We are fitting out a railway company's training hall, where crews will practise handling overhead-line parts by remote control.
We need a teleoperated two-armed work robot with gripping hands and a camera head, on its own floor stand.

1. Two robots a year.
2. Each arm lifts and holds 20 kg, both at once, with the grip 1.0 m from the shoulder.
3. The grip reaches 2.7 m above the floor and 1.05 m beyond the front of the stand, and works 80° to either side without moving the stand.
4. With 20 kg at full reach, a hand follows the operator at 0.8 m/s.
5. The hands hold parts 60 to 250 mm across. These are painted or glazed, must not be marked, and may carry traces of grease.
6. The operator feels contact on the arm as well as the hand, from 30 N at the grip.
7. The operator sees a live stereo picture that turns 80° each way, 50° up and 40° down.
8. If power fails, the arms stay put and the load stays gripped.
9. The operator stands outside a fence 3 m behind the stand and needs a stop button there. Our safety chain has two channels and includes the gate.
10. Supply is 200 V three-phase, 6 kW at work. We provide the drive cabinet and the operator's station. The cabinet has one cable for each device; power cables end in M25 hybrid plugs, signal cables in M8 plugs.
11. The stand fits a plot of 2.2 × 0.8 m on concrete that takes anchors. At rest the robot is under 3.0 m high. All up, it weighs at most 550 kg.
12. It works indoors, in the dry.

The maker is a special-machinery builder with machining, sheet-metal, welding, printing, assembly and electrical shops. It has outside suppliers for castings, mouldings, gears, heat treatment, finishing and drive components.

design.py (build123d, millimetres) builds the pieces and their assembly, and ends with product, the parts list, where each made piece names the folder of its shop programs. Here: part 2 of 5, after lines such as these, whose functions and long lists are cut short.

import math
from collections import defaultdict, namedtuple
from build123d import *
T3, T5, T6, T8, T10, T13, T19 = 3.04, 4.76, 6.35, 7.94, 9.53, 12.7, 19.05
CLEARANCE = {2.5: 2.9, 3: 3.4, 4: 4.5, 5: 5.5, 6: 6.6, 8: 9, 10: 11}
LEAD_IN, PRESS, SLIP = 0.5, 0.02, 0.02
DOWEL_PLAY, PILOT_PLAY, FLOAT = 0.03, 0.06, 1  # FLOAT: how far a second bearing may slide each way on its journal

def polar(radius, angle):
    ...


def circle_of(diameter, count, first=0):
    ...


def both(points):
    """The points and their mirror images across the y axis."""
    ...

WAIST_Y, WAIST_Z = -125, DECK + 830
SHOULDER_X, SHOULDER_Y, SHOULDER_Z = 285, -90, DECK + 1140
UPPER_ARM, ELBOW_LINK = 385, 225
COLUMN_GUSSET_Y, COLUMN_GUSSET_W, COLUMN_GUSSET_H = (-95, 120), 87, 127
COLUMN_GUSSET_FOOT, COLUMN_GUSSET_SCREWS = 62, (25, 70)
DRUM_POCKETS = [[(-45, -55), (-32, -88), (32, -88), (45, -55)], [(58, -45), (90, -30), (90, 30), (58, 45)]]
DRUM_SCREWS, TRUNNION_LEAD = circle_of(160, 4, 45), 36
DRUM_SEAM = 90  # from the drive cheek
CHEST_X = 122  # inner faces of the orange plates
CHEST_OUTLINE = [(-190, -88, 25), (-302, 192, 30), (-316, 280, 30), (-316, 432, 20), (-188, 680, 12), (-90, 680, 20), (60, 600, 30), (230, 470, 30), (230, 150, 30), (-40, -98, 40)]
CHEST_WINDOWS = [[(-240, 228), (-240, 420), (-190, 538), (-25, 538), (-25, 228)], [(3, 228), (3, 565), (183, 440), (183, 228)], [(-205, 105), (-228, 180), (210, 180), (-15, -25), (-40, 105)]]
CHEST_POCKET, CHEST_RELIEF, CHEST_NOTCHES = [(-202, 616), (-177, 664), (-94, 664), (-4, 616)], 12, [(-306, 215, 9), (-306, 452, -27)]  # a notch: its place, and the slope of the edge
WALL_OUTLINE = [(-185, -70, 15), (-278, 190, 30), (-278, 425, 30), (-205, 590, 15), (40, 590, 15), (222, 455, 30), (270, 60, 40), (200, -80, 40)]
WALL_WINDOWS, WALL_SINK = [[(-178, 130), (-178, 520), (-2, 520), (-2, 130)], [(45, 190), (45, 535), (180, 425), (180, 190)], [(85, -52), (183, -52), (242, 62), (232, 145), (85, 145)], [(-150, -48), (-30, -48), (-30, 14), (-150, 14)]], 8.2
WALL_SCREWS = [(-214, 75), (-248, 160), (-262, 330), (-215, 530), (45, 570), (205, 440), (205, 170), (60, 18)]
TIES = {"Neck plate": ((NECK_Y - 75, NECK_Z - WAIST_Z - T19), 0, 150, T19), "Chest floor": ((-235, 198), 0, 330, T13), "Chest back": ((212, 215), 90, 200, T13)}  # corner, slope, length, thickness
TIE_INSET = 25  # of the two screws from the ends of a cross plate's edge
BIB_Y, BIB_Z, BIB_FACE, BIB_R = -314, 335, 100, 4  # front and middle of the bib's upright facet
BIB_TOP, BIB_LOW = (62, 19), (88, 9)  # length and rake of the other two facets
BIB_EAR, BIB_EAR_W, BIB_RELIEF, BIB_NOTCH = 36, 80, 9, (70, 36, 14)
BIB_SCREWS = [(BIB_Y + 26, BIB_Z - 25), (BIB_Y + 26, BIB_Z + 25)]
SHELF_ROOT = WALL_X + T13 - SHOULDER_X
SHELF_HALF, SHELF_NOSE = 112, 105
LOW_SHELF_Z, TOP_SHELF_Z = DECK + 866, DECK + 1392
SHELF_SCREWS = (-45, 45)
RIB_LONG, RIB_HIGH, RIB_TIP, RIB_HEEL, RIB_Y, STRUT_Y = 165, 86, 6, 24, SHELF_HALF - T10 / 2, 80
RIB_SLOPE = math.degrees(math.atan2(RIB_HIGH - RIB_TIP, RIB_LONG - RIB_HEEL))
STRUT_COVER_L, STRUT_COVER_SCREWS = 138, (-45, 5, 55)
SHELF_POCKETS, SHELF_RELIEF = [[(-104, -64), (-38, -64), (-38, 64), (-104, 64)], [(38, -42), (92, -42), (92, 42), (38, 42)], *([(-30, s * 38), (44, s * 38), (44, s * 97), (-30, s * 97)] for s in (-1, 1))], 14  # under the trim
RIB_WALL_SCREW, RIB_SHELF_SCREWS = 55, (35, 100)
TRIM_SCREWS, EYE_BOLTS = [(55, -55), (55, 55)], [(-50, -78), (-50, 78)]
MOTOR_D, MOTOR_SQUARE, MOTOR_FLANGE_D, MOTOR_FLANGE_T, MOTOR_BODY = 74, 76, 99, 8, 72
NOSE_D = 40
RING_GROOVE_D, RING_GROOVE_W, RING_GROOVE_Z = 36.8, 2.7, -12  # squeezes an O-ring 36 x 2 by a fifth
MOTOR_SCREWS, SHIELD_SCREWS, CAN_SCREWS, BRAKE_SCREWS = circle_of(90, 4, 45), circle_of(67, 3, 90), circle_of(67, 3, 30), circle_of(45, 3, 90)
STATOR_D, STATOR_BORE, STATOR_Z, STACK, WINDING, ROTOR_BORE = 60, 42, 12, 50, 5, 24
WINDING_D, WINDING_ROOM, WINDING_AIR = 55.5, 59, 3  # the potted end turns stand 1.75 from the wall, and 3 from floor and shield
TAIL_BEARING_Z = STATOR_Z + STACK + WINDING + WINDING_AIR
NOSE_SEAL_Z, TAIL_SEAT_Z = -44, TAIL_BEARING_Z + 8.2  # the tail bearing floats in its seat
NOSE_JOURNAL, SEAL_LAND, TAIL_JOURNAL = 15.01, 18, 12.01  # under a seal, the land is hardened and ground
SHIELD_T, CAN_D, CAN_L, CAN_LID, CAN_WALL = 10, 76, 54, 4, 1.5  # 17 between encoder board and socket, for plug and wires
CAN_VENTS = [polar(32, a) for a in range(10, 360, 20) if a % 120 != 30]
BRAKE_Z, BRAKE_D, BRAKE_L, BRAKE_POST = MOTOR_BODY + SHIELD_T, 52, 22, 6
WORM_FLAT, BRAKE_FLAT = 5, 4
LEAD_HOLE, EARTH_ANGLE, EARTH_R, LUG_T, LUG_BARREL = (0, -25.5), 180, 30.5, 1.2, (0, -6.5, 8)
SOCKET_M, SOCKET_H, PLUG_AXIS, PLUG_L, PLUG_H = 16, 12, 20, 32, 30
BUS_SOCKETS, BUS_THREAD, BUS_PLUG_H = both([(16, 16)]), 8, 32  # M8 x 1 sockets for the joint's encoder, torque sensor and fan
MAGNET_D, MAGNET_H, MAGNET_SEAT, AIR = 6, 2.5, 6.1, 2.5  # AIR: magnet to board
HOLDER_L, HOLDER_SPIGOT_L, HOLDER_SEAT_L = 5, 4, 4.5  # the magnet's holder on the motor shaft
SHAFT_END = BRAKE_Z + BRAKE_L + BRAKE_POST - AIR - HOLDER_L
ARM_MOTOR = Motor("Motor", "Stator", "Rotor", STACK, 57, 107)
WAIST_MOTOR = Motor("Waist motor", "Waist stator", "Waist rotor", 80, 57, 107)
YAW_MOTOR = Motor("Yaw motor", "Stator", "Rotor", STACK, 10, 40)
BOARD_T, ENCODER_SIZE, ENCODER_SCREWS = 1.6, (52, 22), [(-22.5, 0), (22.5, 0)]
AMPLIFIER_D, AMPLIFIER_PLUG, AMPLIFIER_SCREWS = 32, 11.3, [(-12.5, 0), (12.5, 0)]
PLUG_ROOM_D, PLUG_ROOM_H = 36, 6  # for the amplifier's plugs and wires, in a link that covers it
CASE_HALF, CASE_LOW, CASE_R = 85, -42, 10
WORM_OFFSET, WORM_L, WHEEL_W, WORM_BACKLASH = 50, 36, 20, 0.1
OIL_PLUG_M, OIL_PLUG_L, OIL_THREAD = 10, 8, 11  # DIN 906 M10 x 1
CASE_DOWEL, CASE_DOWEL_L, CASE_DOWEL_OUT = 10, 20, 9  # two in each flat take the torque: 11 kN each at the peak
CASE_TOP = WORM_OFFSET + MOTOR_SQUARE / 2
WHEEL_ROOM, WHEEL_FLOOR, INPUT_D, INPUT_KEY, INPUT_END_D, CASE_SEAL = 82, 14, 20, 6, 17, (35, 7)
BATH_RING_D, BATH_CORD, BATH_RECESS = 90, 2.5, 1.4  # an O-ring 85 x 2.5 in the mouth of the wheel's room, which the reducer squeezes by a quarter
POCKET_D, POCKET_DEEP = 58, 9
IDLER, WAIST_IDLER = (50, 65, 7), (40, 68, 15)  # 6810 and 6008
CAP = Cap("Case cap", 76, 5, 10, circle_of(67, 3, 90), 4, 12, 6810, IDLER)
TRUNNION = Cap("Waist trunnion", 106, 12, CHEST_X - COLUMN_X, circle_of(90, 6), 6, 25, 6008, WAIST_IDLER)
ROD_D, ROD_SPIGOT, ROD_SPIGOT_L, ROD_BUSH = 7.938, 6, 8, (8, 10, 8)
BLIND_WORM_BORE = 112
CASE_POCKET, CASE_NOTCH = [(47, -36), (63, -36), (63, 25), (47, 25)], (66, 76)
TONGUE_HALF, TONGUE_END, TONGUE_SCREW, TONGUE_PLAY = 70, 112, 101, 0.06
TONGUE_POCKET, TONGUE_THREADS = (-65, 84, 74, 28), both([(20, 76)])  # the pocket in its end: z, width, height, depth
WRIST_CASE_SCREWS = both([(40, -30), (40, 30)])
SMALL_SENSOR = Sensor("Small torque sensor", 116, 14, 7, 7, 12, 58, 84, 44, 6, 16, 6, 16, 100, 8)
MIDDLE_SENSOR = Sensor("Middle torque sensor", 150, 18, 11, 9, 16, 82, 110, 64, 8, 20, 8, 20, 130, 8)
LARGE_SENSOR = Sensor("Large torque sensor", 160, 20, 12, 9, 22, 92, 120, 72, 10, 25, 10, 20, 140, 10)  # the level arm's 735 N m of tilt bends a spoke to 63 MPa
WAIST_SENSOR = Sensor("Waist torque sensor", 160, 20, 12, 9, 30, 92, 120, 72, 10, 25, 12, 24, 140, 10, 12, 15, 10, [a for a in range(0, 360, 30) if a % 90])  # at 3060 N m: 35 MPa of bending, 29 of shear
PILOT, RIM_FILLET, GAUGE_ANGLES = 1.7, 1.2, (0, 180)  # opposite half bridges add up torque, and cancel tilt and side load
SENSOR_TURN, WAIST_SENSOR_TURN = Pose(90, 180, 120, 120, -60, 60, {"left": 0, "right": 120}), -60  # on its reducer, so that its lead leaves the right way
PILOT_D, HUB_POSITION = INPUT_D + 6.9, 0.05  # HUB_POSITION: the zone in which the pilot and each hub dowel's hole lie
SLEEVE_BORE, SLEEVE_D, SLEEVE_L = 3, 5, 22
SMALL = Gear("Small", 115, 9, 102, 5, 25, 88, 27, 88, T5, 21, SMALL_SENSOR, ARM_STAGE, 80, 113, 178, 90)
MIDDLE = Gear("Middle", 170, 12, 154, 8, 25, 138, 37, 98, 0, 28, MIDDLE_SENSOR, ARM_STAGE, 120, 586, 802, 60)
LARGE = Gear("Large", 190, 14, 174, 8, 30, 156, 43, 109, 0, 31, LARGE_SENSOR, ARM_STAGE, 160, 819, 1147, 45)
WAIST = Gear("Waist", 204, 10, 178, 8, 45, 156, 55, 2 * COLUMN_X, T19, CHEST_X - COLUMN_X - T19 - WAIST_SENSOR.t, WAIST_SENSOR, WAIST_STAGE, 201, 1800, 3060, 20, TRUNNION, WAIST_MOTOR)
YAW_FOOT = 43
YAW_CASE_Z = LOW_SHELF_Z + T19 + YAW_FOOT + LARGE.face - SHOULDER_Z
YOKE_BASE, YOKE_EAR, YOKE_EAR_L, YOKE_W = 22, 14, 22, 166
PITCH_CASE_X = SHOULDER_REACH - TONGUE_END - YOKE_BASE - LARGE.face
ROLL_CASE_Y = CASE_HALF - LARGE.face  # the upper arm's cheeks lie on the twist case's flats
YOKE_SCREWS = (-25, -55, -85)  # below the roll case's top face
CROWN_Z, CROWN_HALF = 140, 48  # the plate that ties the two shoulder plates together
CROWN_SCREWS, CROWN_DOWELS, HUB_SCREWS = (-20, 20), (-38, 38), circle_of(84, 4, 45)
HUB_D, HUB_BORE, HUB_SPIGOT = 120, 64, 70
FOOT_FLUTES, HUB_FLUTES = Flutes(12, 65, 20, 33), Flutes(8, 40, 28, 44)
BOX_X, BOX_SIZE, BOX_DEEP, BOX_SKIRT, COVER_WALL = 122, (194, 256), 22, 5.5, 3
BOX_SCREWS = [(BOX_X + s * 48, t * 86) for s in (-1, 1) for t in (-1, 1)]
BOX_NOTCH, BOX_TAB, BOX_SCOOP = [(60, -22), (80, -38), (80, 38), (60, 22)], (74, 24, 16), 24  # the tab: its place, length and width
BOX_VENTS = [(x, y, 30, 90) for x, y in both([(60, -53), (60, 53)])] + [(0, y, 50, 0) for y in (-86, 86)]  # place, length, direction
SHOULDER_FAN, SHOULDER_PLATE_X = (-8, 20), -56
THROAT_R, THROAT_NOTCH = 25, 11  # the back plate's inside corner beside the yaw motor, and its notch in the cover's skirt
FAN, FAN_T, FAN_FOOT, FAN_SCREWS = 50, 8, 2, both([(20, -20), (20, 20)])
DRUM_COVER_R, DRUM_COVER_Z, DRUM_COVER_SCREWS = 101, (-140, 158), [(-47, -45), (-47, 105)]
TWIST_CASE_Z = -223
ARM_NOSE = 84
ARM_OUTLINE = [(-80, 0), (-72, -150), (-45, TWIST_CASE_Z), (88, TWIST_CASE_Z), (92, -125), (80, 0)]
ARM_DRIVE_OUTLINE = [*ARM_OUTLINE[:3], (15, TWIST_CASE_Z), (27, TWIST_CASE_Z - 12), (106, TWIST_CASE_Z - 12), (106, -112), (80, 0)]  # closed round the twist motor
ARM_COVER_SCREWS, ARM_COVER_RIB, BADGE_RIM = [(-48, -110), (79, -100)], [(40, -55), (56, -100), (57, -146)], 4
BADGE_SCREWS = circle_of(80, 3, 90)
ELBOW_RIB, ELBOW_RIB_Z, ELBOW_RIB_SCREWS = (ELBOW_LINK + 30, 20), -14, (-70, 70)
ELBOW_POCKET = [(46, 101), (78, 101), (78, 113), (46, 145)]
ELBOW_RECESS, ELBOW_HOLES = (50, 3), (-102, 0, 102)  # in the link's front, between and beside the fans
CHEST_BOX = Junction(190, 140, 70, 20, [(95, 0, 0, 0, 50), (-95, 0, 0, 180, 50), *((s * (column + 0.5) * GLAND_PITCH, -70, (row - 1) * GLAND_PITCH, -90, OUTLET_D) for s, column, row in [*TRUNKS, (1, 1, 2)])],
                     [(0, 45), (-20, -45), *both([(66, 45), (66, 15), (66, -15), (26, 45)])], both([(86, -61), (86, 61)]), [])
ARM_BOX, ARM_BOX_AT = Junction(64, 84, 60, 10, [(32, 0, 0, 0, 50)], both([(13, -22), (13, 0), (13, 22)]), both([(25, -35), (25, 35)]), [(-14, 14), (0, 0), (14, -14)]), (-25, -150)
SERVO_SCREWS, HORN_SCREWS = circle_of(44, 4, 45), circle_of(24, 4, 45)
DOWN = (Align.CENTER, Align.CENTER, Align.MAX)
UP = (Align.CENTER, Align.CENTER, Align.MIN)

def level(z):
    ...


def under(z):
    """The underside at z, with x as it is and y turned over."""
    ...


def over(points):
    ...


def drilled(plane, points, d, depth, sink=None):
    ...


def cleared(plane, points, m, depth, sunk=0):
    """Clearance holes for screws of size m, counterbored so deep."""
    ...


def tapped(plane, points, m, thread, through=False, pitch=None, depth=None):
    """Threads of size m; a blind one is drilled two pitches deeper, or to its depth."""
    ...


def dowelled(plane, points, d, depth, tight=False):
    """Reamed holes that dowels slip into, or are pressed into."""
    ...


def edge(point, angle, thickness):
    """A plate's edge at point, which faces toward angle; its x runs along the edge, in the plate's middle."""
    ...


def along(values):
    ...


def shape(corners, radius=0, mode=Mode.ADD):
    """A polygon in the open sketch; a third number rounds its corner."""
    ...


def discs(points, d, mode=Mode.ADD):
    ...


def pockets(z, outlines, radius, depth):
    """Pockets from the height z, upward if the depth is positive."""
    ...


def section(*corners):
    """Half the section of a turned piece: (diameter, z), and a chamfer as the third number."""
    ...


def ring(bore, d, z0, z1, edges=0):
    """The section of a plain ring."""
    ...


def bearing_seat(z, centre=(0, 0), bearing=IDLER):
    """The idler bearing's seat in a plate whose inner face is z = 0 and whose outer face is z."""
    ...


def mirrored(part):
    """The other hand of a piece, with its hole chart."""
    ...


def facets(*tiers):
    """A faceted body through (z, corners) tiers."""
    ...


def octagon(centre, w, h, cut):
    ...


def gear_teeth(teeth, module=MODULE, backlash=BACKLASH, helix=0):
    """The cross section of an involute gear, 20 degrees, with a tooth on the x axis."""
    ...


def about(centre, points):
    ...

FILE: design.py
def make_column_gusset():
    with BuildPart() as gusset:
        with BuildSketch():
            shape([(0, 0), (COLUMN_GUSSET_W, 0), (COLUMN_GUSSET_W, 12), (10, COLUMN_GUSSET_H), (0, COLUMN_GUSSET_H)])
        extrude(amount=T19)
        tapped(edge((COLUMN_GUSSET_FOOT, 0), -90, T19), [(0, 0)], 8, 20)
        tapped(edge((0, 0), 180, T19), along(-z for z in COLUMN_GUSSET_SCREWS), 6, 14)
    return gusset.part


# ======== Chest: x runs back, y up from the waist axis, z outward


def tie_screws(name):
    (y, z), slope, length, t = TIES[name]
    (cy, cz), (ny, nz) = polar(1, slope), polar(t / 2, slope + 90)
    return [(y + s * cy + ny, z + s * cz + nz) for s in (TIE_INSET, length - TIE_INSET)]


def chest_plate():
    with BuildSketch() as plate:
        shape(CHEST_OUTLINE)
        for window in CHEST_WINDOWS:
            shape(window, 18, Mode.SUBTRACT)
        for x, y, slope in CHEST_NOTCHES:
            with Locations((x, y)):
                RectangleRounded(10, 20, 2, rotation=slope, mode=Mode.SUBTRACT)
    extrude(plate.sketch, amount=T19)
    pockets(0, [CHEST_POCKET], 8, CHEST_RELIEF)
    tapped(level(T19), WALL_SCREWS, 8, T19, through=True)
    cleared(level(T19), [p for name in TIES for p in tie_screws(name)], 6, T19, 7)
    drilled(level(T19), BIB_SCREWS, CLEARANCE[3], T19, (8, 7))


def make_chest_drive_plate():
    with BuildPart() as plate:
        chest_plate()
        cleared(level(T19), about((WAIST_Y, 0), circle_of(WAIST_SENSOR.rim_circle, WAIST_SENSOR.rim_count)), 10, T19, 10.5)
        dowelled(level(T19), about((WAIST_Y, 0), WAIST_SENSOR.rim_dowels(WAIST_SENSOR_TURN)), WAIST_SENSOR.dowel, T19)
        with Locations((WAIST_Y, 0)):
            Cylinder(PLUG_ROOM_D / 2, PLUG_ROOM_H, align=UP, mode=Mode.SUBTRACT)
    return plate.part


def make_chest_idler_plate():
    with BuildPart() as plate:
        chest_plate()
        bearing_seat(T19, (WAIST_Y, 0), WAIST_IDLER)
    return mirrored(plate.part)


def chest_tie(name, windows):
    """A cross plate between the chest plates: x across."""
    _, _, length, t = TIES[name]
    with BuildSketch() as plate:
        Rectangle(2 * CHEST_X, length, align=(Align.CENTER, Align.MIN))
        for x, y, w, h in windows:
            with Locations((x, y)):
                RectangleRounded(w, h, 14, mode=Mode.SUBTRACT)
    extrude(plate.sketch, amount=t)
    for s in (-1, 1):
        tapped(edge((s * CHEST_X, 0), 90 - s * 90, t), along((s * TIE_INSET, s * (length - TIE_INSET))), 6, 16)


def make_neck_plate():
    with BuildPart() as plate:
        chest_tie("Neck plate", [(-68, 75, 56, 110), (68, 75, 56, 110)])
        cleared(level(T19), about((0, 75), SERVO_SCREWS), 3, T19)
    return plate.part


def make_chest_floor():
    with BuildPart() as plate:
        chest_tie("Chest floor", [(0, 85, 170, 100), (0, 235, 190, 150)])
    return plate.part


def make_chest_back():
    with BuildPart() as plate:
        chest_tie("Chest back", [(0, 100, 146, 160)])
        tapped(level(T13), about((0, 100), CHEST_BOX.screws), 4, T13, through=True)
    return plate.part


def bent_strip(plane, corners, thickness, radius, width):
    """Sheet bent along the corners of its outer face, which turns left; width is about the plane."""
    normals = [(Vector(*b) - Vector(*a)).normalized().rotate(Axis.Z, 90) for a, b in zip(corners, corners[1:])]
    mitres = [normals[0], *((a + b) / (1 + a.dot(b)) for a, b in zip(normals, normals[1:])), normals[-1]]
    inner = [tuple(Vector(*p) + n * thickness)[:2] for p, n in zip(corners, mitres)]
    bends = lambda line, r: [line[0], *((*p, r) for p in line[1:-1]), line[-1]]
    with BuildSketch(plane) as side:
        shape(bends(corners, radius + thickness) + bends(inner, radius)[::-1])
    extrude(side.sketch, amount=width / 2, both=True)


def make_bib():
    """x across, y up; its face is z = 0 and it folds back toward -z."""
    half, wide = BIB_FACE / 2, CHEST_X
    top, low = polar(BIB_TOP[0], BIB_TOP[1]), polar(BIB_LOW[0], BIB_LOW[1])
    with BuildPart() as bib:
        bent_strip(Plane.YZ, [(half + top[0], -top[1]), (half, 0), (-half, 0), (-half - low[0], -low[1])], T3, BIB_R, 2 * wide)
        with Locations(*both([(wide, 0)])):
            Box(2 * BIB_RELIEF, BIB_EAR_W + 2 * T3, 20, mode=Mode.SUBTRACT)  # reliefs beside the ears
        bent_strip(Plane.XZ, [(wide, -BIB_EAR), (wide, 0), (-wide, 0), (-wide, -BIB_EAR)], T3, BIB_R, BIB_EAR_W)
        for s, (length, rake) in ((1, BIB_TOP), (-1, BIB_LOW)):
            with BuildSketch(Plane((0, s * half, 0), x_dir=(1, 0, 0), z_dir=(0, s * math.sin(math.radians(rake)), math.cos(math.radians(rake))))):
                mouth, floor, deep = BIB_NOTCH
                shape(both([(mouth / 2, s * length)]) + [(floor / 2, s * (length - deep)), (-floor / 2, s * (length - deep))])
            extrude(amount=-T3, mode=Mode.SUBTRACT)
        for s in (-1, 1):
            tapped(Plane((s * wide, 0, 0), x_dir=(0, 1, 0), z_dir=(s, 0, 0)), [(z - BIB_Z, s * (BIB_Y - y)) for y, z in BIB_SCREWS], 3, T3, through=True)
    return bib.part


def rib_places():
    """Each rib of a shoulder's shelves: y from the yaw axis, the height of its foot, and which way it stands."""
    return [(s * y, z, way) for s in (-1, 1) for y, z, way in ((RIB_Y, LOW_SHELF_Z + T19, 1), (STRUT_Y, LOW_SHELF_Z, -1), (RIB_Y, TOP_SHELF_Z, -1))]


def shelf_wall_screws():
    return [(SHOULDER_Y + y, z + T19 / 2 - WAIST_Z) for y in SHELF_SCREWS for z in (LOW_SHELF_Z, TOP_SHELF_Z)]


def rib_wall_screws():
    return [(SHOULDER_Y + y, z + way * RIB_WALL_SCREW - WAIST_Z) for y, z, way in rib_places()]


def make_left_shoulder_wall():
    with BuildPart() as wall:
        with BuildSketch():
            shape(WALL_OUTLINE)
            for window in WALL_WINDOWS:
                shape(window, 20, Mode.SUBTRACT)
        extrude(amount=T13)
        cleared(level(T13), WALL_SCREWS, 8, T13)
        cleared(under(0), over(shelf_wall_screws()), 8, T13, WALL_SINK)
        cleared(under(0), over(rib_wall_screws()), 5, T13, WALL_SINK)
    return wall.part


def make_right_shoulder_wall():
    return mirrored(make_left_shoulder_wall())


def shelf_outline(root, half, nose):
    shape([(root, -half), (nose * 0.62, -half, 40), (nose, -half * 0.5, 50), (nose, half * 0.5, 50), (nose * 0.62, half, 40), (root, half)])


def shelf(rib_ys):
    with BuildSketch() as plate:
        shelf_outline(SHELF_ROOT, SHELF_HALF, SHELF_NOSE)
    extrude(plate.sketch, amount=T19)
    tapped(edge((SHELF_ROOT, 0), 180, T19), along(SHELF_SCREWS), 8, 20)
    cleared(level(T19), [(SHELF_ROOT + x, s * y) for x in RIB_SHELF_SCREWS for y in rib_ys for s in (-1, 1)], 5, T19)


def make_lower_shelf():
    with BuildPart() as plate:
        shelf((RIB_Y, STRUT_Y))
        Cylinder(45, T19, align=UP, mode=Mode.SUBTRACT)
        cleared(level(T19), circle_of(LARGE_SENSOR.rim_circle, 6), 10, T19)
        dowelled(level(T19), LARGE_SENSOR.rim_dowels(), LARGE_SENSOR.dowel, T19, tight=True)
    return plate.part


def make_upper_shelf():
    with BuildPart() as plate:
        shelf((RIB_Y,))
        bearing_seat(T19)
        pockets(T19, SHELF_POCKETS, 12, -SHELF_RELIEF)
        tapped(level(T19), TRIM_SCREWS, 4, 10)
        tapped(level(T19), EYE_BOLTS, 8, T19, through=True)
    return plate.part


def make_shelf_trim():
    with BuildPart() as trim:
        with BuildSketch():
            shelf_outline(SHELF_ROOT, SHELF_HALF, SHELF_NOSE)
        extrude(amount=T6)
        cleared(level(T6), TRIM_SCREWS, 4, T6)
        cleared(level(T6), EYE_BOLTS, 8, T6)
        cleared(level(T6), [(SHELF_ROOT + x, s * RIB_Y) for x in RIB_SHELF_SCREWS for s in (-1, 1)], 5, T6)
    return trim.part


def shelf_rib():
    with BuildSketch() as rib:
        shape([(0, 0), (RIB_LONG, 0), (RIB_LONG, RIB_TIP), (RIB_HEEL, RIB_HIGH), (0, RIB_HIGH)])
    extrude(rib.sketch, amount=T10)
    tapped(edge((0, 0), -90, T10), along(RIB_SHELF_SCREWS), 5, 14)
    tapped(edge((0, RIB_WALL_SCREW), 180, T10), [(0, 0)], 5, 14)


def rib_slope():
    return edge(((RIB_LONG + RIB_HEEL) / 2, (RIB_TIP + RIB_HIGH) / 2), 90 - RIB_SLOPE, T10)


def make_shelf_rib():
    with BuildPart() as rib:
        shelf_rib()
    return rib.part


def make_shelf_strut():
    with BuildPart() as strut:
        shelf_rib()
        tapped(rib_slope(), along(STRUT_COVER_SCREWS), 4, 11)
    return strut.part


def strut_cover_screws():
    return [(x, s * STRUT_Y) for s in (-1, 1) for x in STRUT_COVER_SCREWS]


def make_strut_cover():
    with BuildPart() as cover:
        with BuildSketch():
            RectangleRounded(STRUT_COVER_L, 2 * STRUT_Y + T10 + 3, 3)
        extrude(amount=T3)
        cleared(level(T3), strut_cover_screws(), 4, T3)
    return cover.part


# ======== Servo motor, inside


def motor_housing(m):
    low, high, nose = RING_GROOVE_Z - RING_GROOVE_W / 2, RING_GROOVE_Z + RING_GROOVE_W / 2, NOSE_D - 0.03
    end, floor = MOTOR_BODY + m.extra, STATOR_Z - WINDING - WINDING_AIR
    ring_groove = [(nose, low), (RING_GROOVE_D, low), (RING_GROOVE_D, high), (nose, high)] if m.sealed else []
    seal_seat = [(24, NOSE_SEAL_Z + 6), (28, NOSE_SEAL_Z + 6), (28, m.bearing + 9)] if m.sealed else [(28, m.bearing + 9)]
    with BuildPart() as housing:
        revolve(section(
            (32, -m.nose, LEAD_IN), (nose, -m.nose, 1), *ring_groove, (nose, 0), (MOTOR_FLANGE_D, 0), (MOTOR_FLANGE_D, MOTOR_FLANGE_T), (MOTOR_D, MOTOR_FLANGE_T),
            (MOTOR_D, end, LEAD_IN), (STATOR_D + 0.05, end, LEAD_IN), (STATOR_D + 0.05, STATOR_Z), (WINDING_ROOM, STATOR_Z), (WINDING_ROOM, floor),
            (seal_seat[0][0], floor), *seal_seat, (32, m.bearing + 9), (32, m.bearing), (33.7, m.bearing), (33.7, m.bearing - 1.3), (32, m.bearing - 1.3)), Axis.Z)  # groove for DIN 472 32
        Box(MOTOR_SQUARE, MOTOR_SQUARE, 300, mode=Mode.INTERSECT)
        cleared(level(MOTOR_FLANGE_T), MOTOR_SCREWS, 5, MOTOR_FLANGE_T)
        tapped(level(end), SHIELD_SCREWS, 3, 8)
    return housing.part


def make_motor_housing():
    return motor_housing(ARM_MOTOR)


def make_waist_motor_housing():
    return motor_housing(WAIST_MOTOR)


def make_yaw_motor_housing():
    return motor_housing(YAW_MOTOR)


def motor_shaft(m):
    clip, rotor, tail, end = -CASE_HALF - WORM_L / 2, STATOR_Z + m.stack + 1, TAIL_BEARING_Z + m.extra, SHAFT_END + m.extra
    groove = [(11.98, clip - 1.1), (11.5, clip - 1.1), (11.5, clip), (11.98, clip)] if m.sealed else []  # for DIN 471 12
    with BuildPart() as shaft:
        revolve(section(
            (0, -m.tip), (11.98, -m.tip, LEAD_IN), *groove, (11.98, m.bearing + 0.3), (NOSE_JOURNAL, m.bearing + 0.3, LEAD_IN), (NOSE_JOURNAL, m.bearing + 9), (SEAL_LAND, m.bearing + 9, LEAD_IN), (SEAL_LAND, STATOR_Z - 5), (27, STATOR_Z - 5), (27, STATOR_Z - 1),
            (ROTOR_BORE - 0.04, STATOR_Z - 1), (ROTOR_BORE - 0.04, rotor, LEAD_IN), (16, rotor), (16, tail), (TAIL_JOURNAL, tail), (TAIL_JOURNAL, tail + 9, LEAD_IN),
            (9.98, tail + 9), (9.98, end, 0.3), (MAGNET_SEAT, end), (MAGNET_SEAT, end - HOLDER_SEAT_L), (0, end - HOLDER_SEAT_L)), Axis.Z)
        with Locations((0, WORM_FLAT, -m.tip)):
            Box(12, 3, m.bearing - 8 + m.tip, align=(Align.CENTER, Align.MIN, Align.MIN), mode=Mode.SUBTRACT)
        with Locations((0, BRAKE_FLAT, BRAKE_Z + m.extra)):
            Box(12, 3, SHAFT_END - BRAKE_Z, align=(Align.CENTER, Align.MIN, Align.MIN), mode=Mode.SUBTRACT)
    return shaft.part


def make_motor_shaft():
    return motor_shaft(ARM_MOTOR)


def make_waist_motor_shaft():
    return motor_shaft(WAIST_MOTOR)


def make_yaw_motor_shaft():
    return motor_shaft(YAW_MOTOR)


def make_magnet_holder():
    """Keeps the encoder's magnet off the steel shaft, which would short its field"""
    spigot = MAGNET_SEAT - 0.04
    with BuildPart() as holder:
        revolve(section((0, -HOLDER_SPIGOT_L), (spigot, -HOLDER_SPIGOT_L, 0.3), (spigot, 0), (ROD_D, 0), (ROD_D, HOLDER_L, 0.3),
                        (MAGNET_SEAT, HOLDER_L), (MAGNET_SEAT, HOLDER_L - MAGNET_H), (0, HOLDER_L - MAGNET_H)), Axis.Z)
    return holder.part


def make_motor_shield():
    """Shield and brake have screws of their own, so the brake holds with the can and the board off."""
    with BuildPart() as shield:
        revolve(section((28, TAIL_BEARING_Z, LEAD_IN), (STATOR_D + 0.02, TAIL_BEARING_Z, LEAD_IN), (STATOR_D + 0.02, MOTOR_BODY), (CAN_D, MOTOR_BODY), (CAN_D, BRAKE_Z, 0.3), (23, BRAKE_Z), (23, TAIL_SEAT_Z), (28, TAIL_SEAT_Z)), Axis.Z)
        cleared(level(BRAKE_Z), SHIELD_SCREWS, 3, SHIELD_T)
        tapped(level(BRAKE_Z), CAN_SCREWS, 3, SHIELD_T, through=True)
        tapped(level(BRAKE_Z), BRAKE_SCREWS, 3, BRAKE_Z - TAIL_BEARING_Z, through=True)
        tapped(level(BRAKE_Z), [polar(EARTH_R, EARTH_ANGLE)], 3, 6)
        drilled(level(BRAKE_Z), [LEAD_HOLE], 6.5, BRAKE_Z - TAIL_BEARING_Z)
    return shield.part


def make_motor_can():
    top, inside = BRAKE_Z + CAN_L, CAN_D - 2 * CAN_WALL
    with BuildPart() as can:
        revolve(section((inside, BRAKE_Z), (CAN_D, BRAKE_Z), (CAN_D, top, LEAD_IN), (0, top), (0, top - CAN_LID), (inside, top - CAN_LID)), Axis.Z)
        tapped(level(top), [(0, 0)], SOCKET_M, CAN_LID, through=True)
        tapped(level(top), BUS_SOCKETS, 8, CAN_LID, through=True, pitch=1)
        cleared(level(top), CAN_SCREWS + CAN_VENTS, 3, CAN_LID)
    return can.part


def stator_of(m):
    with BuildPart() as stator:
        top = STATOR_Z + m.stack
        revolve(section((STATOR_BORE, STATOR_Z), (STATOR_BORE + 2, STATOR_Z), (STATOR_BORE + 2, STATOR_Z - WINDING, 1.5), (WINDING_D, STATOR_Z - WINDING, 1.5), (WINDING_D, STATOR_Z), (STATOR_D, STATOR_Z),
                        (STATOR_D, top), (WINDING_D, top), (WINDING_D, top + WINDING, 1.5), (STATOR_BORE + 2, top + WINDING, 1.5), (STATOR_BORE + 2, top), (STATOR_BORE, top)), Axis.Z)
    return stator.part


def plain_ring(bore, d, z0, z1, edges=0):
    with BuildPart() as part:
        revolve(ring(bore, d, z0, z1, edges), Axis.Z)
    return part.part


def rotor_of(m):
    return plain_ring(ROTOR_BORE, STATOR_BORE - 1.2, STATOR_Z - 1, STATOR_Z + m.stack + 1)


def flatted_bore(d, flat, z0, z1, sides=(1,)):
    with BuildSketch(level(z0)) as bore:
        Circle(d / 2)
        with Locations(*((0, s * (flat + 0.02 + d / 2)) for s in sides)):
            Rectangle(d, d, mode=Mode.SUBTRACT)
    extrude(bore.sketch, amount=z1 - z0, mode=Mode.SUBTRACT)

def make_brake_body():
    with BuildPart() as brake:  # friction flange, room for the disc, armature and coil
        revolve(section((17, 0), (BRAKE_D, 0), (BRAKE_D, BRAKE_L, 1), (17, BRAKE_L), (17, 7.1), (39, 7.1), (39, 2.9), (17, 2.9)), Axis.Z)
        with Locations(*ENCODER_SCREWS):
            Cylinder(3, BRAKE_L + BRAKE_POST, align=UP)
        with Locations(LEAD_HOLE):
            Cylinder(3.5, BRAKE_L, align=UP, mode=Mode.SUBTRACT)
        cleared(level(BRAKE_L), BRAKE_SCREWS, 3, BRAKE_L)
        tapped(level(BRAKE_L + BRAKE_POST), ENCODER_SCREWS, 3, 6)
    return brake.part


def make_brake_disc():
    with BuildPart() as disc:
        revolve(section((0, 1), (15, 1), (15, 3), (38, 3), (38, 7), (15, 7), (15, 12), (0, 12)), Axis.Z)
        flatted_bore(10, BRAKE_FLAT, 1, 12)
    return disc.part


def helical(face, long, lead):
    """A right-hand twist of a cross section, which lies in its middle."""
    twist = 360 * long / lead
    return Solid.extrude_linear_with_rotation(face.rotate(Axis.Z, -twist / 2).translate((0, 0, -long / 2)), (0, 0, -long / 2), (0, 0, long), twist)


def worm_of(w):
    with BuildPart() as worm:
        add(helical(gear_teeth(w.starts, w.normal, WORM_BACKLASH, 90 - w.angle), WORM_L, w.lead))
        revolve(ring(0, 19, WORM_L / 2, CASE_HALF + ARM_MOTOR.bearing), Axis.Z)
        Cylinder(6, 2 * WORM_L, mode=Mode.SUBTRACT)
        with Locations((0, WORM_FLAT + 0.02, 0)):
            Box(8, 2, WORM_L, align=(Align.CENTER, Align.MIN, Align.CENTER))
    return worm.part


def wheel_of(w):
    """The throat of its teeth is not drawn"""
    with BuildPart() as wheel:
        teeth = gear_teeth(w.teeth, w.normal, WORM_BACKLASH, w.angle).rotate(Axis.Z, 90 + 180 / w.teeth)
        add(helical(teeth, WHEEL_W, math.pi * w.module * w.teeth / math.tan(math.radians(w.angle))))
        for s in (-1, 1):
            revolve(ring(32, 58, s * 4, s * WHEEL_W), Axis.Z, mode=Mode.SUBTRACT)
        Cylinder(INPUT_D / 2, 2 * WHEEL_W, mode=Mode.SUBTRACT)
        Box(INPUT_KEY, INPUT_D / 2 + 2.8, 2 * WHEEL_W, align=(Align.CENTER, Align.MIN, Align.CENTER), mode=Mode.SUBTRACT)  # DIN 6885 keyway
    return wheel.part


def make_earth_lug():
    x, y, high = LUG_BARREL
    with BuildPart() as lug:
        with BuildSketch():
            Circle(3)
            Rectangle(3.4, -y, align=(Align.CENTER, Align.MAX))
            Circle(1.6, mode=Mode.SUBTRACT)
        extrude(amount=LUG_T)
        with Locations((x, y)):
            Cylinder(1.5, high, align=UP)
    return lug.part


def make_motor_socket():
    with BuildPart() as socket:
        revolve(section((0, -7), (SOCKET_M, -7), (SOCKET_M, 0), (22, 0), (22, 3), (17, 3), (17, SOCKET_H), (0, SOCKET_H)), Axis.Z)
    return socket.part


def make_motor_plug():
    """An angled plug; its lead leaves toward +y."""
    with BuildPart() as plug:
        revolve(section((17, 3), (22, 3), (22, PLUG_H, 2), (0, PLUG_H), (0, SOCKET_H), (17, SOCKET_H)), Axis.Z)
        with Locations(Location((0, 0, PLUG_AXIS), (-90, 0, 0))):
            Cylinder(7.5, PLUG_L, align=UP)
    return plug.part


def make_sensor_socket():
    with BuildPart() as socket:
        revolve(section((0, -BUS_THREAD), (8, -BUS_THREAD), (8, 0), (11, 0), (11, 2), (8, 2), (8, 10), (0, 10)), Axis.Z)
    return socket.part


def make_sensor_plug():
    with BuildPart() as plug:
        revolve(section((8, 2), (10.5, 2), (10.5, 22), (7, BUS_PLUG_H), (0, BUS_PLUG_H), (0, 10), (8, 10)), Axis.Z)
    return plug.part


def make_encoder_board():
    with BuildPart() as board:
        with BuildSketch():
            RectangleRounded(*ENCODER_SIZE, 3)
            discs(ENCODER_SCREWS, 3.2, Mode.SUBTRACT)
        extrude(amount=BOARD_T)
    return board.part


def make_amplifier_board():
    with BuildPart() as board:
        with BuildSketch():
            Circle(AMPLIFIER_D / 2)
            discs(AMPLIFIER_SCREWS, 2.7, Mode.SUBTRACT)
        extrude(amount=BOARD_T)
    return board.part


# ======== Gear cases, reducers and torque sensors, inside


def oil_ports(g):
    """The filler and the drain of a worm's oil bath: the plane of each, and the depth to the bath."""
    to_worm = lambda y: (Plane((0, y, g.worm), z_dir=(0, 1, 0)), y - WORM_OFFSET - NOSE_D / 2 + 1)
    to_wheel = lambda y: (Plane((0, y, g.worm), z_dir=(0, -1, 0)), -y - WHEEL_ROOM / 2 + 1)
    if g is WAIST:
        return [to_worm(g.d / 2), (Plane((-CASE_HALF, -20, g.worm), z_dir=(-1, 0, 0)), CASE_HALF - 31)]
    if g is SMALL:
        return [to_worm(CASE_TOP), to_wheel(-g.d / 2 - 1)]
    return [(Plane((0, WORM_OFFSET, -g.back), z_dir=(0, 0, -1)), g.back + g.worm - NOSE_D / 2 + 1), to_wheel(CASE_LOW - 6)]


def gear_room(g, place=Pos()):
    """All that a reducer, its wheel and its encoder need in a case."""
    floor, seal, back = g.worm - WHEEL_FLOOR, g.worm - WHEEL_FLOOR - CASE_SEAL[1], -g.back
    mouth = [(BATH_RING_D, g.seat_floor), (BATH_RING_D, g.seat_floor - BATH_RECESS), (WHEEL_ROOM, g.seat_floor - BATH_RECESS)] if g.bath_ring else [(WHEEL_ROOM, g.seat_floor)]
    room = section((0, 0), (g.seat + 2 * LEAD_IN, 0), (g.seat, -LEAD_IN), (g.seat, g.seat_floor), *mouth, (WHEEL_ROOM, floor), (CASE_SEAL[0], floor), (CASE_SEAL[0], seal),
                   (CASE_SEAL[0] - 2, seal), (CASE_SEAL[0] - 2, back + POCKET_DEEP), (POCKET_D, back + POCKET_DEEP), (POCKET_D, back + LEAD_IN), (POCKET_D + 2 * LEAD_IN, back), (0, back))
    add(Solid.revolve(room, 360, Axis.Z).moved(place), mode=Mode.SUBTRACT)
    on = lambda plane: Plane(place * plane.location)
    tapped(on(Plane.XY), g.screws, g.m, g.screw - g.flange - g.lift + 2)
    tapped(on(under(back)), over(g.cap.screws), g.cap.m, g.cap.screw - g.cap.t + 2)
    tapped(on(under(back + POCKET_DEEP)), ENCODER_SCREWS, 3, 6)
    for plane, depth in oil_ports(g):
        tapped(on(plane), [(0, 0)], OIL_PLUG_M, min(OIL_THREAD, depth), pitch=1, depth=depth)


def flat(way):
    """A case's flat at +x or -x, with x along the case's y."""
    return Plane((way * CASE_HALF, 0, 0), x_dir=(0, 1, 0), z_dir=(way, 0, 0))


def on_flat(way, points):
    return [(y, way * z) for y, z in points]


def worm_bore(g, way, y=WORM_OFFSET, depth=CASE_HALF):
    with Locations(flat(way).location * Pos(y, way * g.worm)):
        Cylinder(NOSE_D / 2, depth, align=DOWN, mode=Mode.SUBTRACT)
        Cone(NOSE_D / 2, NOSE_D / 2 + LEAD_IN, LEAD_IN, align=DOWN, mode=Mode.SUBTRACT)
    tapped(flat(way), on_flat(way, about((y, g.worm), MOTOR_SCREWS)), 5, 10)


def side_case(g, tongue=False):
    end = TONGUE_END if tongue else max(CASE_TOP, g.d / 2)
    with BuildPart() as case:
        with BuildSketch() as collar:
            Circle(g.d / 2 - 0.5)
            Rectangle(2 * CASE_HALF, 300, mode=Mode.INTERSECT)
            shape(case_outline(end))
            round_inside_corners(collar)
        extrude(amount=-g.deep - 6)
        with BuildSketch():
            shape(case_outline(end, notch=not tongue))
        extrude(amount=-g.back)
        if tongue:
            with Locations(*both([(CASE_HALF, TONGUE_END)])):
                Box(2 * (CASE_HALF - TONGUE_HALF), 2 * (TONGUE_END - CASE_TOP - 1), g.back, align=DOWN, mode=Mode.SUBTRACT)
            z, wide, high, deep = TONGUE_POCKET
            with BuildSketch(Plane((0, TONGUE_END, z), x_dir=(1, 0, 0), z_dir=(0, 1, 0))):
                RectangleRounded(wide, high, 12)
            extrude(amount=-deep, mode=Mode.SUBTRACT)
            tapped(under(-g.back), over(TONGUE_THREADS), 5, 8)
        with BuildSketch(level(-g.back)):
            for s in (-1, 1):
                shape([(s * x, y) for x, y in CASE_POCKET], 7)
        extrude(amount=g.back - g.deep - 6, mode=Mode.SUBTRACT)
        gear_room(g)
        for way in (-1, 1):
            worm_bore(g, way)
            if tongue:
                tapped(flat(way).offset(TONGUE_HALF - CASE_HALF), on_flat(way, [(TONGUE_SCREW, z) for z in YOKE_SCREWS]), 8, 18)
            else:
                tapped(flat(way), on_flat(way, g.side_screws), 8, 14)
                dowelled(flat(way), on_flat(way, g.side_dowels), CASE_DOWEL, CASE_DOWEL_L - CASE_DOWEL_OUT + 2, tight=True)
    return case.part


def case_outline(end, notch=False):
    x, y = CASE_NOTCH
    half = [(40, CASE_LOW - 6, 8), (CASE_HALF, CASE_LOW, 2), (CASE_HALF, end, 2), *([(x + 4, end, 2), (x - 8, y, CASE_R)] if notch else [])]
    return half + [(-x, y, r) for x, y, r in reversed(half)]


def round_inside_corners(sketch, radius=CASE_R):
    """Gives the outline's inside corners the cutter's radius."""
    face = sketch.sketch_local.faces()[0]
    inside = lambda v: sum(face.is_inside((v.X + x, v.Y + y, 0)) for x, y in circle_of(0.4, 36, 1)) > 20
    if corners := [v for v in sketch.vertices() if inside(v)]:
        fillet(corners, radius)


def make_middle_case():
    return side_case(MIDDLE)


def make_large_case():
    return side_case(LARGE)


def make_roll_case():
    return side_case(LARGE, tongue=True)


def make_wrist_case():
    g = SMALL
    with BuildPart() as case:
        with BuildSketch() as outline:
            Circle(g.d / 2 + 1)
            shape([(-CASE_HALF, CASE_TOP - MOTOR_SQUARE), (CASE_HALF, CASE_TOP - MOTOR_SQUARE), (CASE_HALF, CASE_TOP), (-CASE_HALF, CASE_TOP)], 2)
            round_inside_corners(outline)
        extrude(amount=-g.back)
        gear_room(g)
        for way in (-1, 1):
            worm_bore(g, way)
        tapped(under(-g.back), WRIST_CASE_SCREWS, 8, 16)
    return case.part


def make_waist_case():
    g = WAIST
    with BuildPart() as case:
        for r, long in ((g.d / 2, DRUM_SEAM), (g.d / 2 - 1, g.back)):
            with BuildSketch():
                Circle(r)
                Rectangle(CASE_HALF + 20, r, align=(Align.MAX, Align.MIN))
                with Locations((-CASE_HALF, 0)):
                    Rectangle(50, 300, align=(Align.MAX, Align.CENTER), mode=Mode.SUBTRACT)
            extrude(amount=-long)
        with BuildSketch(level(-g.back)):
            for pocket in DRUM_POCKETS:
                shape(pocket, 10)
        extrude(amount=g.back - g.deep - 10, mode=Mode.SUBTRACT)
        gear_room(g)
        worm_bore(g, -1, depth=BLIND_WORM_BORE)
        tapped(under(-g.back), DRUM_SCREWS, 8, 20)
    return case.part


def elbow_outlines():
    with BuildSketch() as collars:
        SlotCenterToCenter(ELBOW_LINK, 2 * CASE_HALF, rotation=90)
    with BuildSketch() as body:
        shape(octagon((0, 0), 2 * CASE_HALF, ELBOW_LINK + WHEEL_ROOM + 14, 46), 12)
    return collars.sketch, body.sketch


def make_elbow_link():
    """Two gear cases in one block, about its middle; the motors stand at -x."""
    g, half, (collars, body) = MIDDLE, ELBOW_LINK / 2, elbow_outlines()
    with BuildPart() as link:
        extrude(collars, amount=-g.deep - 6)
        extrude(body, amount=-g.back)
        with BuildSketch(level(-g.back)):
            RectangleRounded(2 * CASE_HALF - 50, 2 * (half - WORM_OFFSET - NOSE_D / 2 - 5), 12)
            for s in (-1, 1):
                for t in (-1, 1):
                    shape([(s * x, t * y) for x, y in ELBOW_POCKET], 6.5)
        extrude(amount=g.back - g.deep - 6, mode=Mode.SUBTRACT)
        with BuildSketch():
            RectangleRounded(2 * CASE_HALF - 50, 44, 12)
        extrude(amount=-g.back, mode=Mode.SUBTRACT)
        for s in (-1, 1):
            gear_room(g, Location((0, s * half, 0), (0, 0, 90 + 90 * s)))
            worm_bore(g, -1, s * (half - WORM_OFFSET), BLIND_WORM_BORE)
            tapped(flat(1), about((s * (half - WORM_OFFSET), g.worm), FAN_SCREWS), 3, 8)
        tapped(flat(1), [(y, ELBOW_RIB_Z) for y in ELBOW_RIB_SCREWS], 4, 10)
        with Locations((CASE_HALF, 0, 0)):
            Box(2 * ELBOW_RECESS[1], ELBOW_RECESS[0], g.back, align=DOWN, mode=Mode.SUBTRACT)
        drilled(flat(1), [(y, g.worm) for y in ELBOW_HOLES], 12, 5)
    return link.part


def case_cap(c):
    """Closes the encoder's pocket and carries a fork's second bearing, which floats on it; z runs out from the case's back."""
    bore, _, wide = c.bearing
    with BuildPart() as cap:
        revolve(section((POCKET_D - 8, -3), (POCKET_D - 0.04, -3, LEAD_IN), (POCKET_D - 0.04, 0), (c.d, 0), (c.d, c.t, LEAD_IN), (bore + 4, c.t), (bore + 4, c.gap - FLOAT), (bore - SLIP, c.gap - FLOAT),
                        (bore - SLIP, c.gap + wide + FLOAT, LEAD_IN), (26, c.gap + wide + FLOAT, LEAD_IN), (26, 1), (POCKET_D - 8, 1)), Axis.Z)
        cleared(level(c.t), over(c.screws), c.m, c.t)
        if c is TRUNNION:
            drilled(Plane((-bore / 2 - 2, 0, TRUNNION_LEAD), z_dir=(-1, 0, 0)), [(0, 0)], 10, 11)  # for the encoder's lead
    return cap.part


def make_case_cap():
    return case_cap(CAP)


def make_waist_trunnion():
    return case_cap(TRUNNION)


def reducer_housing(g):
    """z = 0 is the seat of its flange. Only the holes that are used are drawn, and not the O-ring on its pilot"""
    low, well = -g.deep - g.lift, g.sensor.rim
    with BuildPart() as housing:
        revolve(section((INPUT_D + 7, low), (g.body, low, 1), (g.body, 0), (g.d, 0, 0.5), (g.d, g.flange, 1), (g.body, g.flange), (g.body, g.rise - 1, 1), (well + 0.6, g.rise - 1), (well + 0.6, g.rise - 24.3), (INPUT_D + 7, g.rise - 24.3)), Axis.Z)
        cleared(level(g.flange), g.screws, g.m, g.flange)
    return housing.part


def reducer_output(g):
    s = g.sensor
    with BuildPart() as output:
        revolve(ring(INPUT_D + 7, s.rim, g.rise - 24, g.rise, 0.5), Axis.Z)
        tapped(level(g.rise), s.hub_screws, s.hub_m, s.hub_screw - s.grip + 3)
        dowelled(level(g.rise), s.hub_dowels, s.dowel, s.dowel_l - s.web + 3)
    return output.part


def reducer_input(g):
    wheel = g.worm - g.lift
    end, clip = wheel - WHEEL_FLOOR - CASE_SEAL[1] - 0.5, wheel - WHEEL_W / 2
    with BuildPart() as shaft:
        revolve(section((10, end), (INPUT_END_D, end, LEAD_IN), (INPUT_END_D, clip - 3.5), (INPUT_D, clip - 3.5), (INPUT_D, clip - 1.3), (19, clip - 1.3), (19, clip), (INPUT_D, clip), (INPUT_D, wheel + WHEEL_W / 2),
                        (INPUT_D + 6.4, wheel + WHEEL_W / 2), (INPUT_D + 6.4, g.rise - 2), (10, g.rise - 2)), Axis.Z)
        with Locations((0, INPUT_D / 2 + 2.5, wheel)):
            Box(INPUT_KEY - 0.02, INPUT_KEY, WHEEL_W - 2, align=(Align.CENTER, Align.MAX, Align.CENTER))  # its key
    return shaft.part


def torque_sensor(s):
    """The hub sits on the reducer; six spokes carry the rim, and the rim the link."""
    with BuildPart() as sensor:
        revolve(section((0, -PILOT), (PILOT_D, -PILOT, LEAD_IN), (PILOT_D, 0), (s.hub, 0), (s.hub, 1), (s.d, 1, LEAD_IN), (s.d, s.t, LEAD_IN), (s.rim, s.t, LEAD_IN), (s.rim, s.web), (0, s.web)), Axis.Z)
        fillet(sensor.edges().filter_by(GeomType.CIRCLE).filter_by_position(Axis.Z, s.web - 0.1, s.web + 0.1), RIM_FILLET)
        with BuildSketch() as windows:
            Circle(s.window[1])
            Circle(s.window[0], mode=Mode.SUBTRACT)
            for angle in (0, 60, 120):
                Rectangle(s.d, s.spoke, rotation=angle, mode=Mode.SUBTRACT)
            fillet(windows.vertices(), 4)
        extrude(amount=s.web, mode=Mode.SUBTRACT)
        cleared(level(s.web), s.hub_screws, s.hub_m, s.web, s.web - s.grip)
        dowelled(level(s.web), s.hub_dowels, s.dowel, s.web, tight=True)
        tapped(level(s.t), circle_of(s.rim_circle, s.rim_count), s.rim_m, s.t - 1, through=True)
        dowelled(level(s.t), s.rim_dowels(), s.dowel, s.t - 1, tight=True)
        tapped(level(s.web), AMPLIFIER_SCREWS, 2.5, 5.2)
        drilled(level(s.web), [(0, 0)], ROD_SPIGOT - PRESS, s.web + PILOT)
        for angle in (-90 - s.lead, -90 + s.lead):  # for the amplifier's lead, in a left or a right arm
            drilled(edge(polar(s.d / 2, angle), angle, s.web + s.t), [(0, 0)], SLEEVE_D - 0.2, (s.d - s.rim) / 2 + 1)
    return sensor.part


def make_small_torque_sensor():
    return torque_sensor(SMALL_SENSOR)


def make_middle_torque_sensor():
    return torque_sensor(MIDDLE_SENSOR)


def make_large_torque_sensor():
    return torque_sensor(LARGE_SENSOR)


def make_waist_torque_sensor():
    return torque_sensor(WAIST_SENSOR)


def make_strain_gauge():
    with BuildPart() as gauge:
        Box(9, 7, 0.4, align=UP)
    return gauge.part


def encoder_rod(g):
    """Pressed into the sensor up to its shoulder; the end with the magnet runs in a bush in the reducer's input shaft."""
    with BuildPart() as rod:
        revolve(section((0, MAGNET_H), (MAGNET_SEAT, MAGNET_H), (MAGNET_SEAT, 0), (ROD_D, 0, 0.3), (ROD_D, g.rod), (ROD_SPIGOT, g.rod), (ROD_SPIGOT, g.rod + ROD_SPIGOT_L, LEAD_IN), (0, g.rod + ROD_SPIGOT_L)), Axis.Z)
    return rod.part


def make_small_encoder_rod():
    return encoder_rod(SMALL)


def make_middle_encoder_rod():
    return encoder_rod(MIDDLE)


def make_large_encoder_rod():
    return encoder_rod(LARGE)


def make_waist_encoder_rod():
    return encoder_rod(WAIST)


# ======== Shoulder


def flutes(f):
    with BuildSketch() as plan:
        with PolarLocations(f.floor, f.count, start_angle=180 / f.count):
            RectangleRounded(30, f.wide, 7, align=(Align.MIN, Align.CENTER))
    return plan.sketch


def make_yaw_foot():
    s = LARGE_SENSOR
    with BuildPart() as foot:
        revolve(ring(s.rim, s.d, 0, YAW_FOOT, 1.5), Axis.Z)
        extrude(flutes(FOOT_FLUTES), amount=FOOT_FLUTES.deep, mode=Mode.SUBTRACT)
        cleared(under(0), circle_of(s.rim_circle, 6), s.rim_m, YAW_FOOT)
        dowelled(under(0), s.rim_dowels(), s.dowel, YAW_FOOT)
    return foot.part


def shoulder_plate_holes(case, crown):
    """Into the yaw case, the pitch case and the crown: x outward, y up."""
    return [(y, YAW_CASE_Z - z) for y, z in case] + [(PITCH_CASE_X + z, y) for y, z in case] + [(x, CROWN_Z + T19 / 2) for x in crown]


def shoulder_plate(windows, throat=5):
    with BuildSketch() as plate:
        shape([(SHOULDER_PLATE_X, YAW_CASE_Z), (CASE_TOP + 12, YAW_CASE_Z), (CASE_TOP + 12, -118, throat), (PITCH_CASE_X, -118), (PITCH_CASE_X, 118), (CROWN_HALF + 12, 118), (CROWN_HALF + 12, CROWN_Z + T19), (SHOULDER_PLATE_X, CROWN_Z + T19)], 5)
        for x, y, w, h in windows:
            with Locations((x, y)):
                RectangleRounded(w, h, 10, mode=Mode.SUBTRACT)
    extrude(plate.sketch, amount=T10)
    cleared(level(T10), shoulder_plate_holes(LARGE.side_screws, CROWN_SCREWS), 8, T10)
    dowelled(level(T10), shoulder_plate_holes(LARGE.side_dowels, []), CASE_DOWEL, T10)
    dowelled(level(T10), shoulder_plate_holes([], CROWN_DOWELS), 8, T10)
    tapped(level(T10), DRUM_COVER_SCREWS, 4, T10, through=True)


def make_shoulder_front_plate():
    with BuildPart() as plate:
        shoulder_plate([(70, 20, 54, 110), (*SHOULDER_FAN, 30, 44), (PITCH_CASE_X + LARGE.worm, 45, 68, 62), (168, -61, 64, 30)])
        tapped(level(T10), BOX_SCREWS, 4, T10, through=True)
        tapped(level(T10), about(SHOULDER_FAN, FAN_SCREWS), 3, T10, through=True)
    return plate.part


def make_shoulder_back_plate():
    """The two motors stand through it"""
    with BuildPart() as plate:
        side = MOTOR_SQUARE + 2
        shoulder_plate([(30, 20, 110, 112), (WORM_OFFSET, YAW_CASE_Z - LARGE.worm, side, side), (PITCH_CASE_X + LARGE.worm, WORM_OFFSET, side, side), (168, -80, 64, 44)], THROAT_R)
    return plate.part


def make_shoulder_crown():
    with BuildPart() as crown:
        with BuildSketch():
            Rectangle(2 * CROWN_HALF, 2 * CASE_HALF)
            Circle(HUB_SPIGOT / 2, mode=Mode.SUBTRACT)
        extrude(amount=T19)
        chamfer(crown.edges().filter_by(GeomType.CIRCLE).sort_by(Axis.Z)[-1], LEAD_IN)
        cleared(level(T19), HUB_SCREWS, 8, T19)
        for s in (-1, 1):
            tapped(edge((0, s * CASE_HALF), s * 90, T19), along(CROWN_SCREWS), 8, 18)
            dowelled(edge((0, s * CASE_HALF), s * 90, T19), along(CROWN_DOWELS), 8, 13, tight=True)
    return crown.part


def make_yaw_hub():
    """Stands on the crown; its journal runs in the upper shelf."""
    top, (bore, _, wide) = TOP_SHELF_Z - SHOULDER_Z - CROWN_Z - T19, IDLER
    with BuildPart() as hub:
        revolve(section((HUB_BORE, -4, LEAD_IN), (HUB_SPIGOT - 0.04, -4, LEAD_IN), (HUB_SPIGOT - 0.04, 0), (HUB_D - 16, 0, LEAD_IN), (HUB_D - 16, 26), (HUB_D, 34), (HUB_D, top - 8, 3), (bore + 4, top - 8),
                        (bore + 4, top - FLOAT), (bore - SLIP, top - FLOAT), (bore - SLIP, top + wide + FLOAT, LEAD_IN), (24, top + wide + FLOAT), (24, top - 20), (HUB_BORE, top - 20)), Axis.Z)
        extrude(flutes(HUB_FLUTES).moved(Pos(0, 0, top - 8)), amount=-HUB_FLUTES.deep, mode=Mode.SUBTRACT)
        tapped(under(0), HUB_SCREWS, 8, 20)
    return hub.part


def make_left_shoulder_cover():
    """A bevelled box with a raised, vented panel over the pitch drive; z = 0 lies on the front plate, y is up."""
    (w, h), at, back = BOX_SIZE, (0, 0), -2 * CASE_HALF - 2 * T10
    screws = about((-BOX_X, 0), BOX_SCREWS)
    with BuildPart() as cover:
        add(facets((back, octagon(at, w, h, 22)), (BOX_DEEP - 12, octagon(at, w, h, 22)), (BOX_DEEP - 3, octagon(at, w - 20, h - 20, 18))))
        add(facets((BOX_DEEP - 4, octagon(at, w - 44, h - 52, 26)), (BOX_DEEP, octagon(at, w - 56, h - 64, 22))))
        pockets(BOX_DEEP, [[(s * x, y) for x, y in BOX_NOTCH] for s in (-1, 1)], 0, -3)
        with Locations(*((s * BOX_TAB[0], 0, BOX_DEEP) for s in (-1, 1))):
            Box(*BOX_TAB[1:], 4, align=DOWN)
        with Locations(*((x, y, BOX_DEEP) for x, y in screws)):
            Cone(BOX_SCOOP / 2 - 3, BOX_SCOOP / 2, 2, align=DOWN, mode=Mode.SUBTRACT)
        with BuildSketch(level(BOX_DEEP)):
            for x, y, long, angle in BOX_VENTS:
                with Locations((x, y)):
                    SlotOverall(long, 4, rotation=angle)
        extrude(amount=-8, mode=Mode.SUBTRACT)
        room = octagon(at, w - 2 * COVER_WALL, h - 2 * BOX_SKIRT, 18.5)
        add(facets((back - 1, room), (BOX_DEEP - 13, room), (BOX_DEEP - 6, octagon(at, w - 22, h - 24, 16))), mode=Mode.SUBTRACT)
        with BuildSketch(level(0.5)):  # open toward the yaw drive and the reducer
            half = [(-w, h / 2 - 11), (w / 2 - 19, h / 2 - 11), (w / 2 + 1, h / 2 + 9)]
            shape(half + over(half)[::-1])
        extrude(amount=back - 1, mode=Mode.SUBTRACT)
        with Locations((-w / 2, 0, 0.5)):
            Box(2 * (CASE_TOP + 14 - BOX_X + w / 2), h + 2, 400, align=DOWN, mode=Mode.SUBTRACT)
        with Locations((CASE_TOP + 14 - BOX_X, -h / 2, back)):
            Box(2 * THROAT_NOTCH, 2 * THROAT_NOTCH, T10 + 1, align=UP, mode=Mode.SUBTRACT)
        with Locations(*screws):
            Cylinder(7, BOX_DEEP - 5, align=UP)
        cleared(level(BOX_DEEP), screws, 4, BOX_DEEP, 6)
    return cover.part


def make_right_shoulder_cover():
    return mirrored(make_left_shoulder_cover())


def make_drum_cover():
    """Rounds the shoulder toward the chest: about the yaw axis, z from its lower edge."""
    low, high = DRUM_COVER_Z
    wide = CASE_HALF + T10
    with BuildPart() as cover:
        with BuildSketch():
            for grow, mode in ((COVER_WALL, Mode.ADD), (0, Mode.SUBTRACT)):
                r = DRUM_COVER_R + grow - COVER_WALL
                half = [(-r, 50 + grow / 3, 50 + grow), (SHOULDER_PLATE_X - 6 - grow / 2, wide + grow, 8 + grow), (-38 if grow else 0, wide + grow)]
                shape([(c[0], -c[1], *c[2:]) for c in reversed(half)] + half, mode=mode)
        extrude(amount=high - low)
        for s in (-1, 1):
            cleared(Plane((0, s * (wide + COVER_WALL), 0), x_dir=(1, 0, 0), z_dir=(0, s, 0)), [(x, -s * (z - low)) for x, z in DRUM_COVER_SCREWS], 4, COVER_WALL)
    return cover.part


def make_shoulder_yoke():
    """Takes the roll case's tongue; z = 0 lies on the pitch sensor, x runs fore and aft."""
    with BuildPart() as yoke:
        with BuildSketch():
            RectangleRounded(YOKE_W, 2 * (TONGUE_HALF + YOKE_EAR), 8)
            Circle(45, mode=Mode.SUBTRACT)
        extrude(amount=YOKE_BASE + YOKE_EAR_L)
        with Locations((0, 0, YOKE_BASE)):
            Box(YOKE_W, 2 * TONGUE_HALF + TONGUE_PLAY, YOKE_EAR_L, align=UP, mode=Mode.SUBTRACT)
        cleared(level(YOKE_BASE), circle_of(LARGE_SENSOR.rim_circle, 6), 10, YOKE_BASE, 11)
        dowelled(under(0), LARGE_SENSOR.rim_dowels(), LARGE_SENSOR.dowel, LARGE_SENSOR.dowel_l / 2 + 2)
        for s in (-1, 1):
            cleared(Plane((0, s * (TONGUE_HALF + YOKE_EAR), YOKE_BASE + TONGUE_END - TONGUE_SCREW), x_dir=(1, 0, 0), z_dir=(0, s, 0)), along(ROLL_CASE_Y + z for z in YOKE_SCREWS), 8, YOKE_EAR)
    return yoke.part


# ======== Upper arm, elbow and forearm


def arm_cheek_holes(points=MIDDLE.side_screws):
    return [(y, TWIST_CASE_Z - z) for y, z in points]


def arm_cheek(motor):
    with BuildSketch() as cheek:
        shape(ARM_DRIVE_OUTLINE if motor else ARM_OUTLINE, 6)
        Circle(ARM_NOSE)
        if motor:
            Circle(44, mode=Mode.SUBTRACT)
            with Locations((WORM_OFFSET, TWIST_CASE_Z - MIDDLE.worm)):
                RectangleRounded(MOTOR_SQUARE + 2, MOTOR_SQUARE + 2, 10, mode=Mode.SUBTRACT)
        else:
            shape([(-58, -56), (42, -56), (42, -112), (74, -120), (72, -194), (-12, -200), (-12, -158), (18, -152), (18, -120), (-30, -120), (-34, -92), (-56, -90)], 6.5, Mode.SUBTRACT)
    extrude(cheek.sketch, amount=T13)
    cleared(level(T13), arm_cheek_holes(), 8, T13)
    dowelled(under(0), over(arm_cheek_holes(MIDDLE.side_dowels)), CASE_DOWEL, T13)


def make_arm_drive_cheek():
    with BuildPart() as cheek:
        arm_cheek(motor=True)
        cleared(level(T13), circle_of(LARGE_SENSOR.rim_circle, 6, 30), 10, T13)
        dowelled(under(0), LARGE_SENSOR.rim_dowels(SENSOR_TURN.roll + 90), LARGE_SENSOR.dowel, T13)
        tapped(level(T13), about(ARM_BOX_AT, ARM_BOX.screws), 4, T13, through=True)
    return cheek.part


def make_left_arm_idler_cheek():
    with BuildPart() as cheek:
        arm_cheek(motor=False)
        bearing_seat(T13)
        tapped(level(T13), ARM_COVER_SCREWS + BADGE_SCREWS, 4, T13, through=True)
    return cheek.part


def make_right_arm_idler_cheek():
    return mirrored(make_left_arm_idler_cheek())
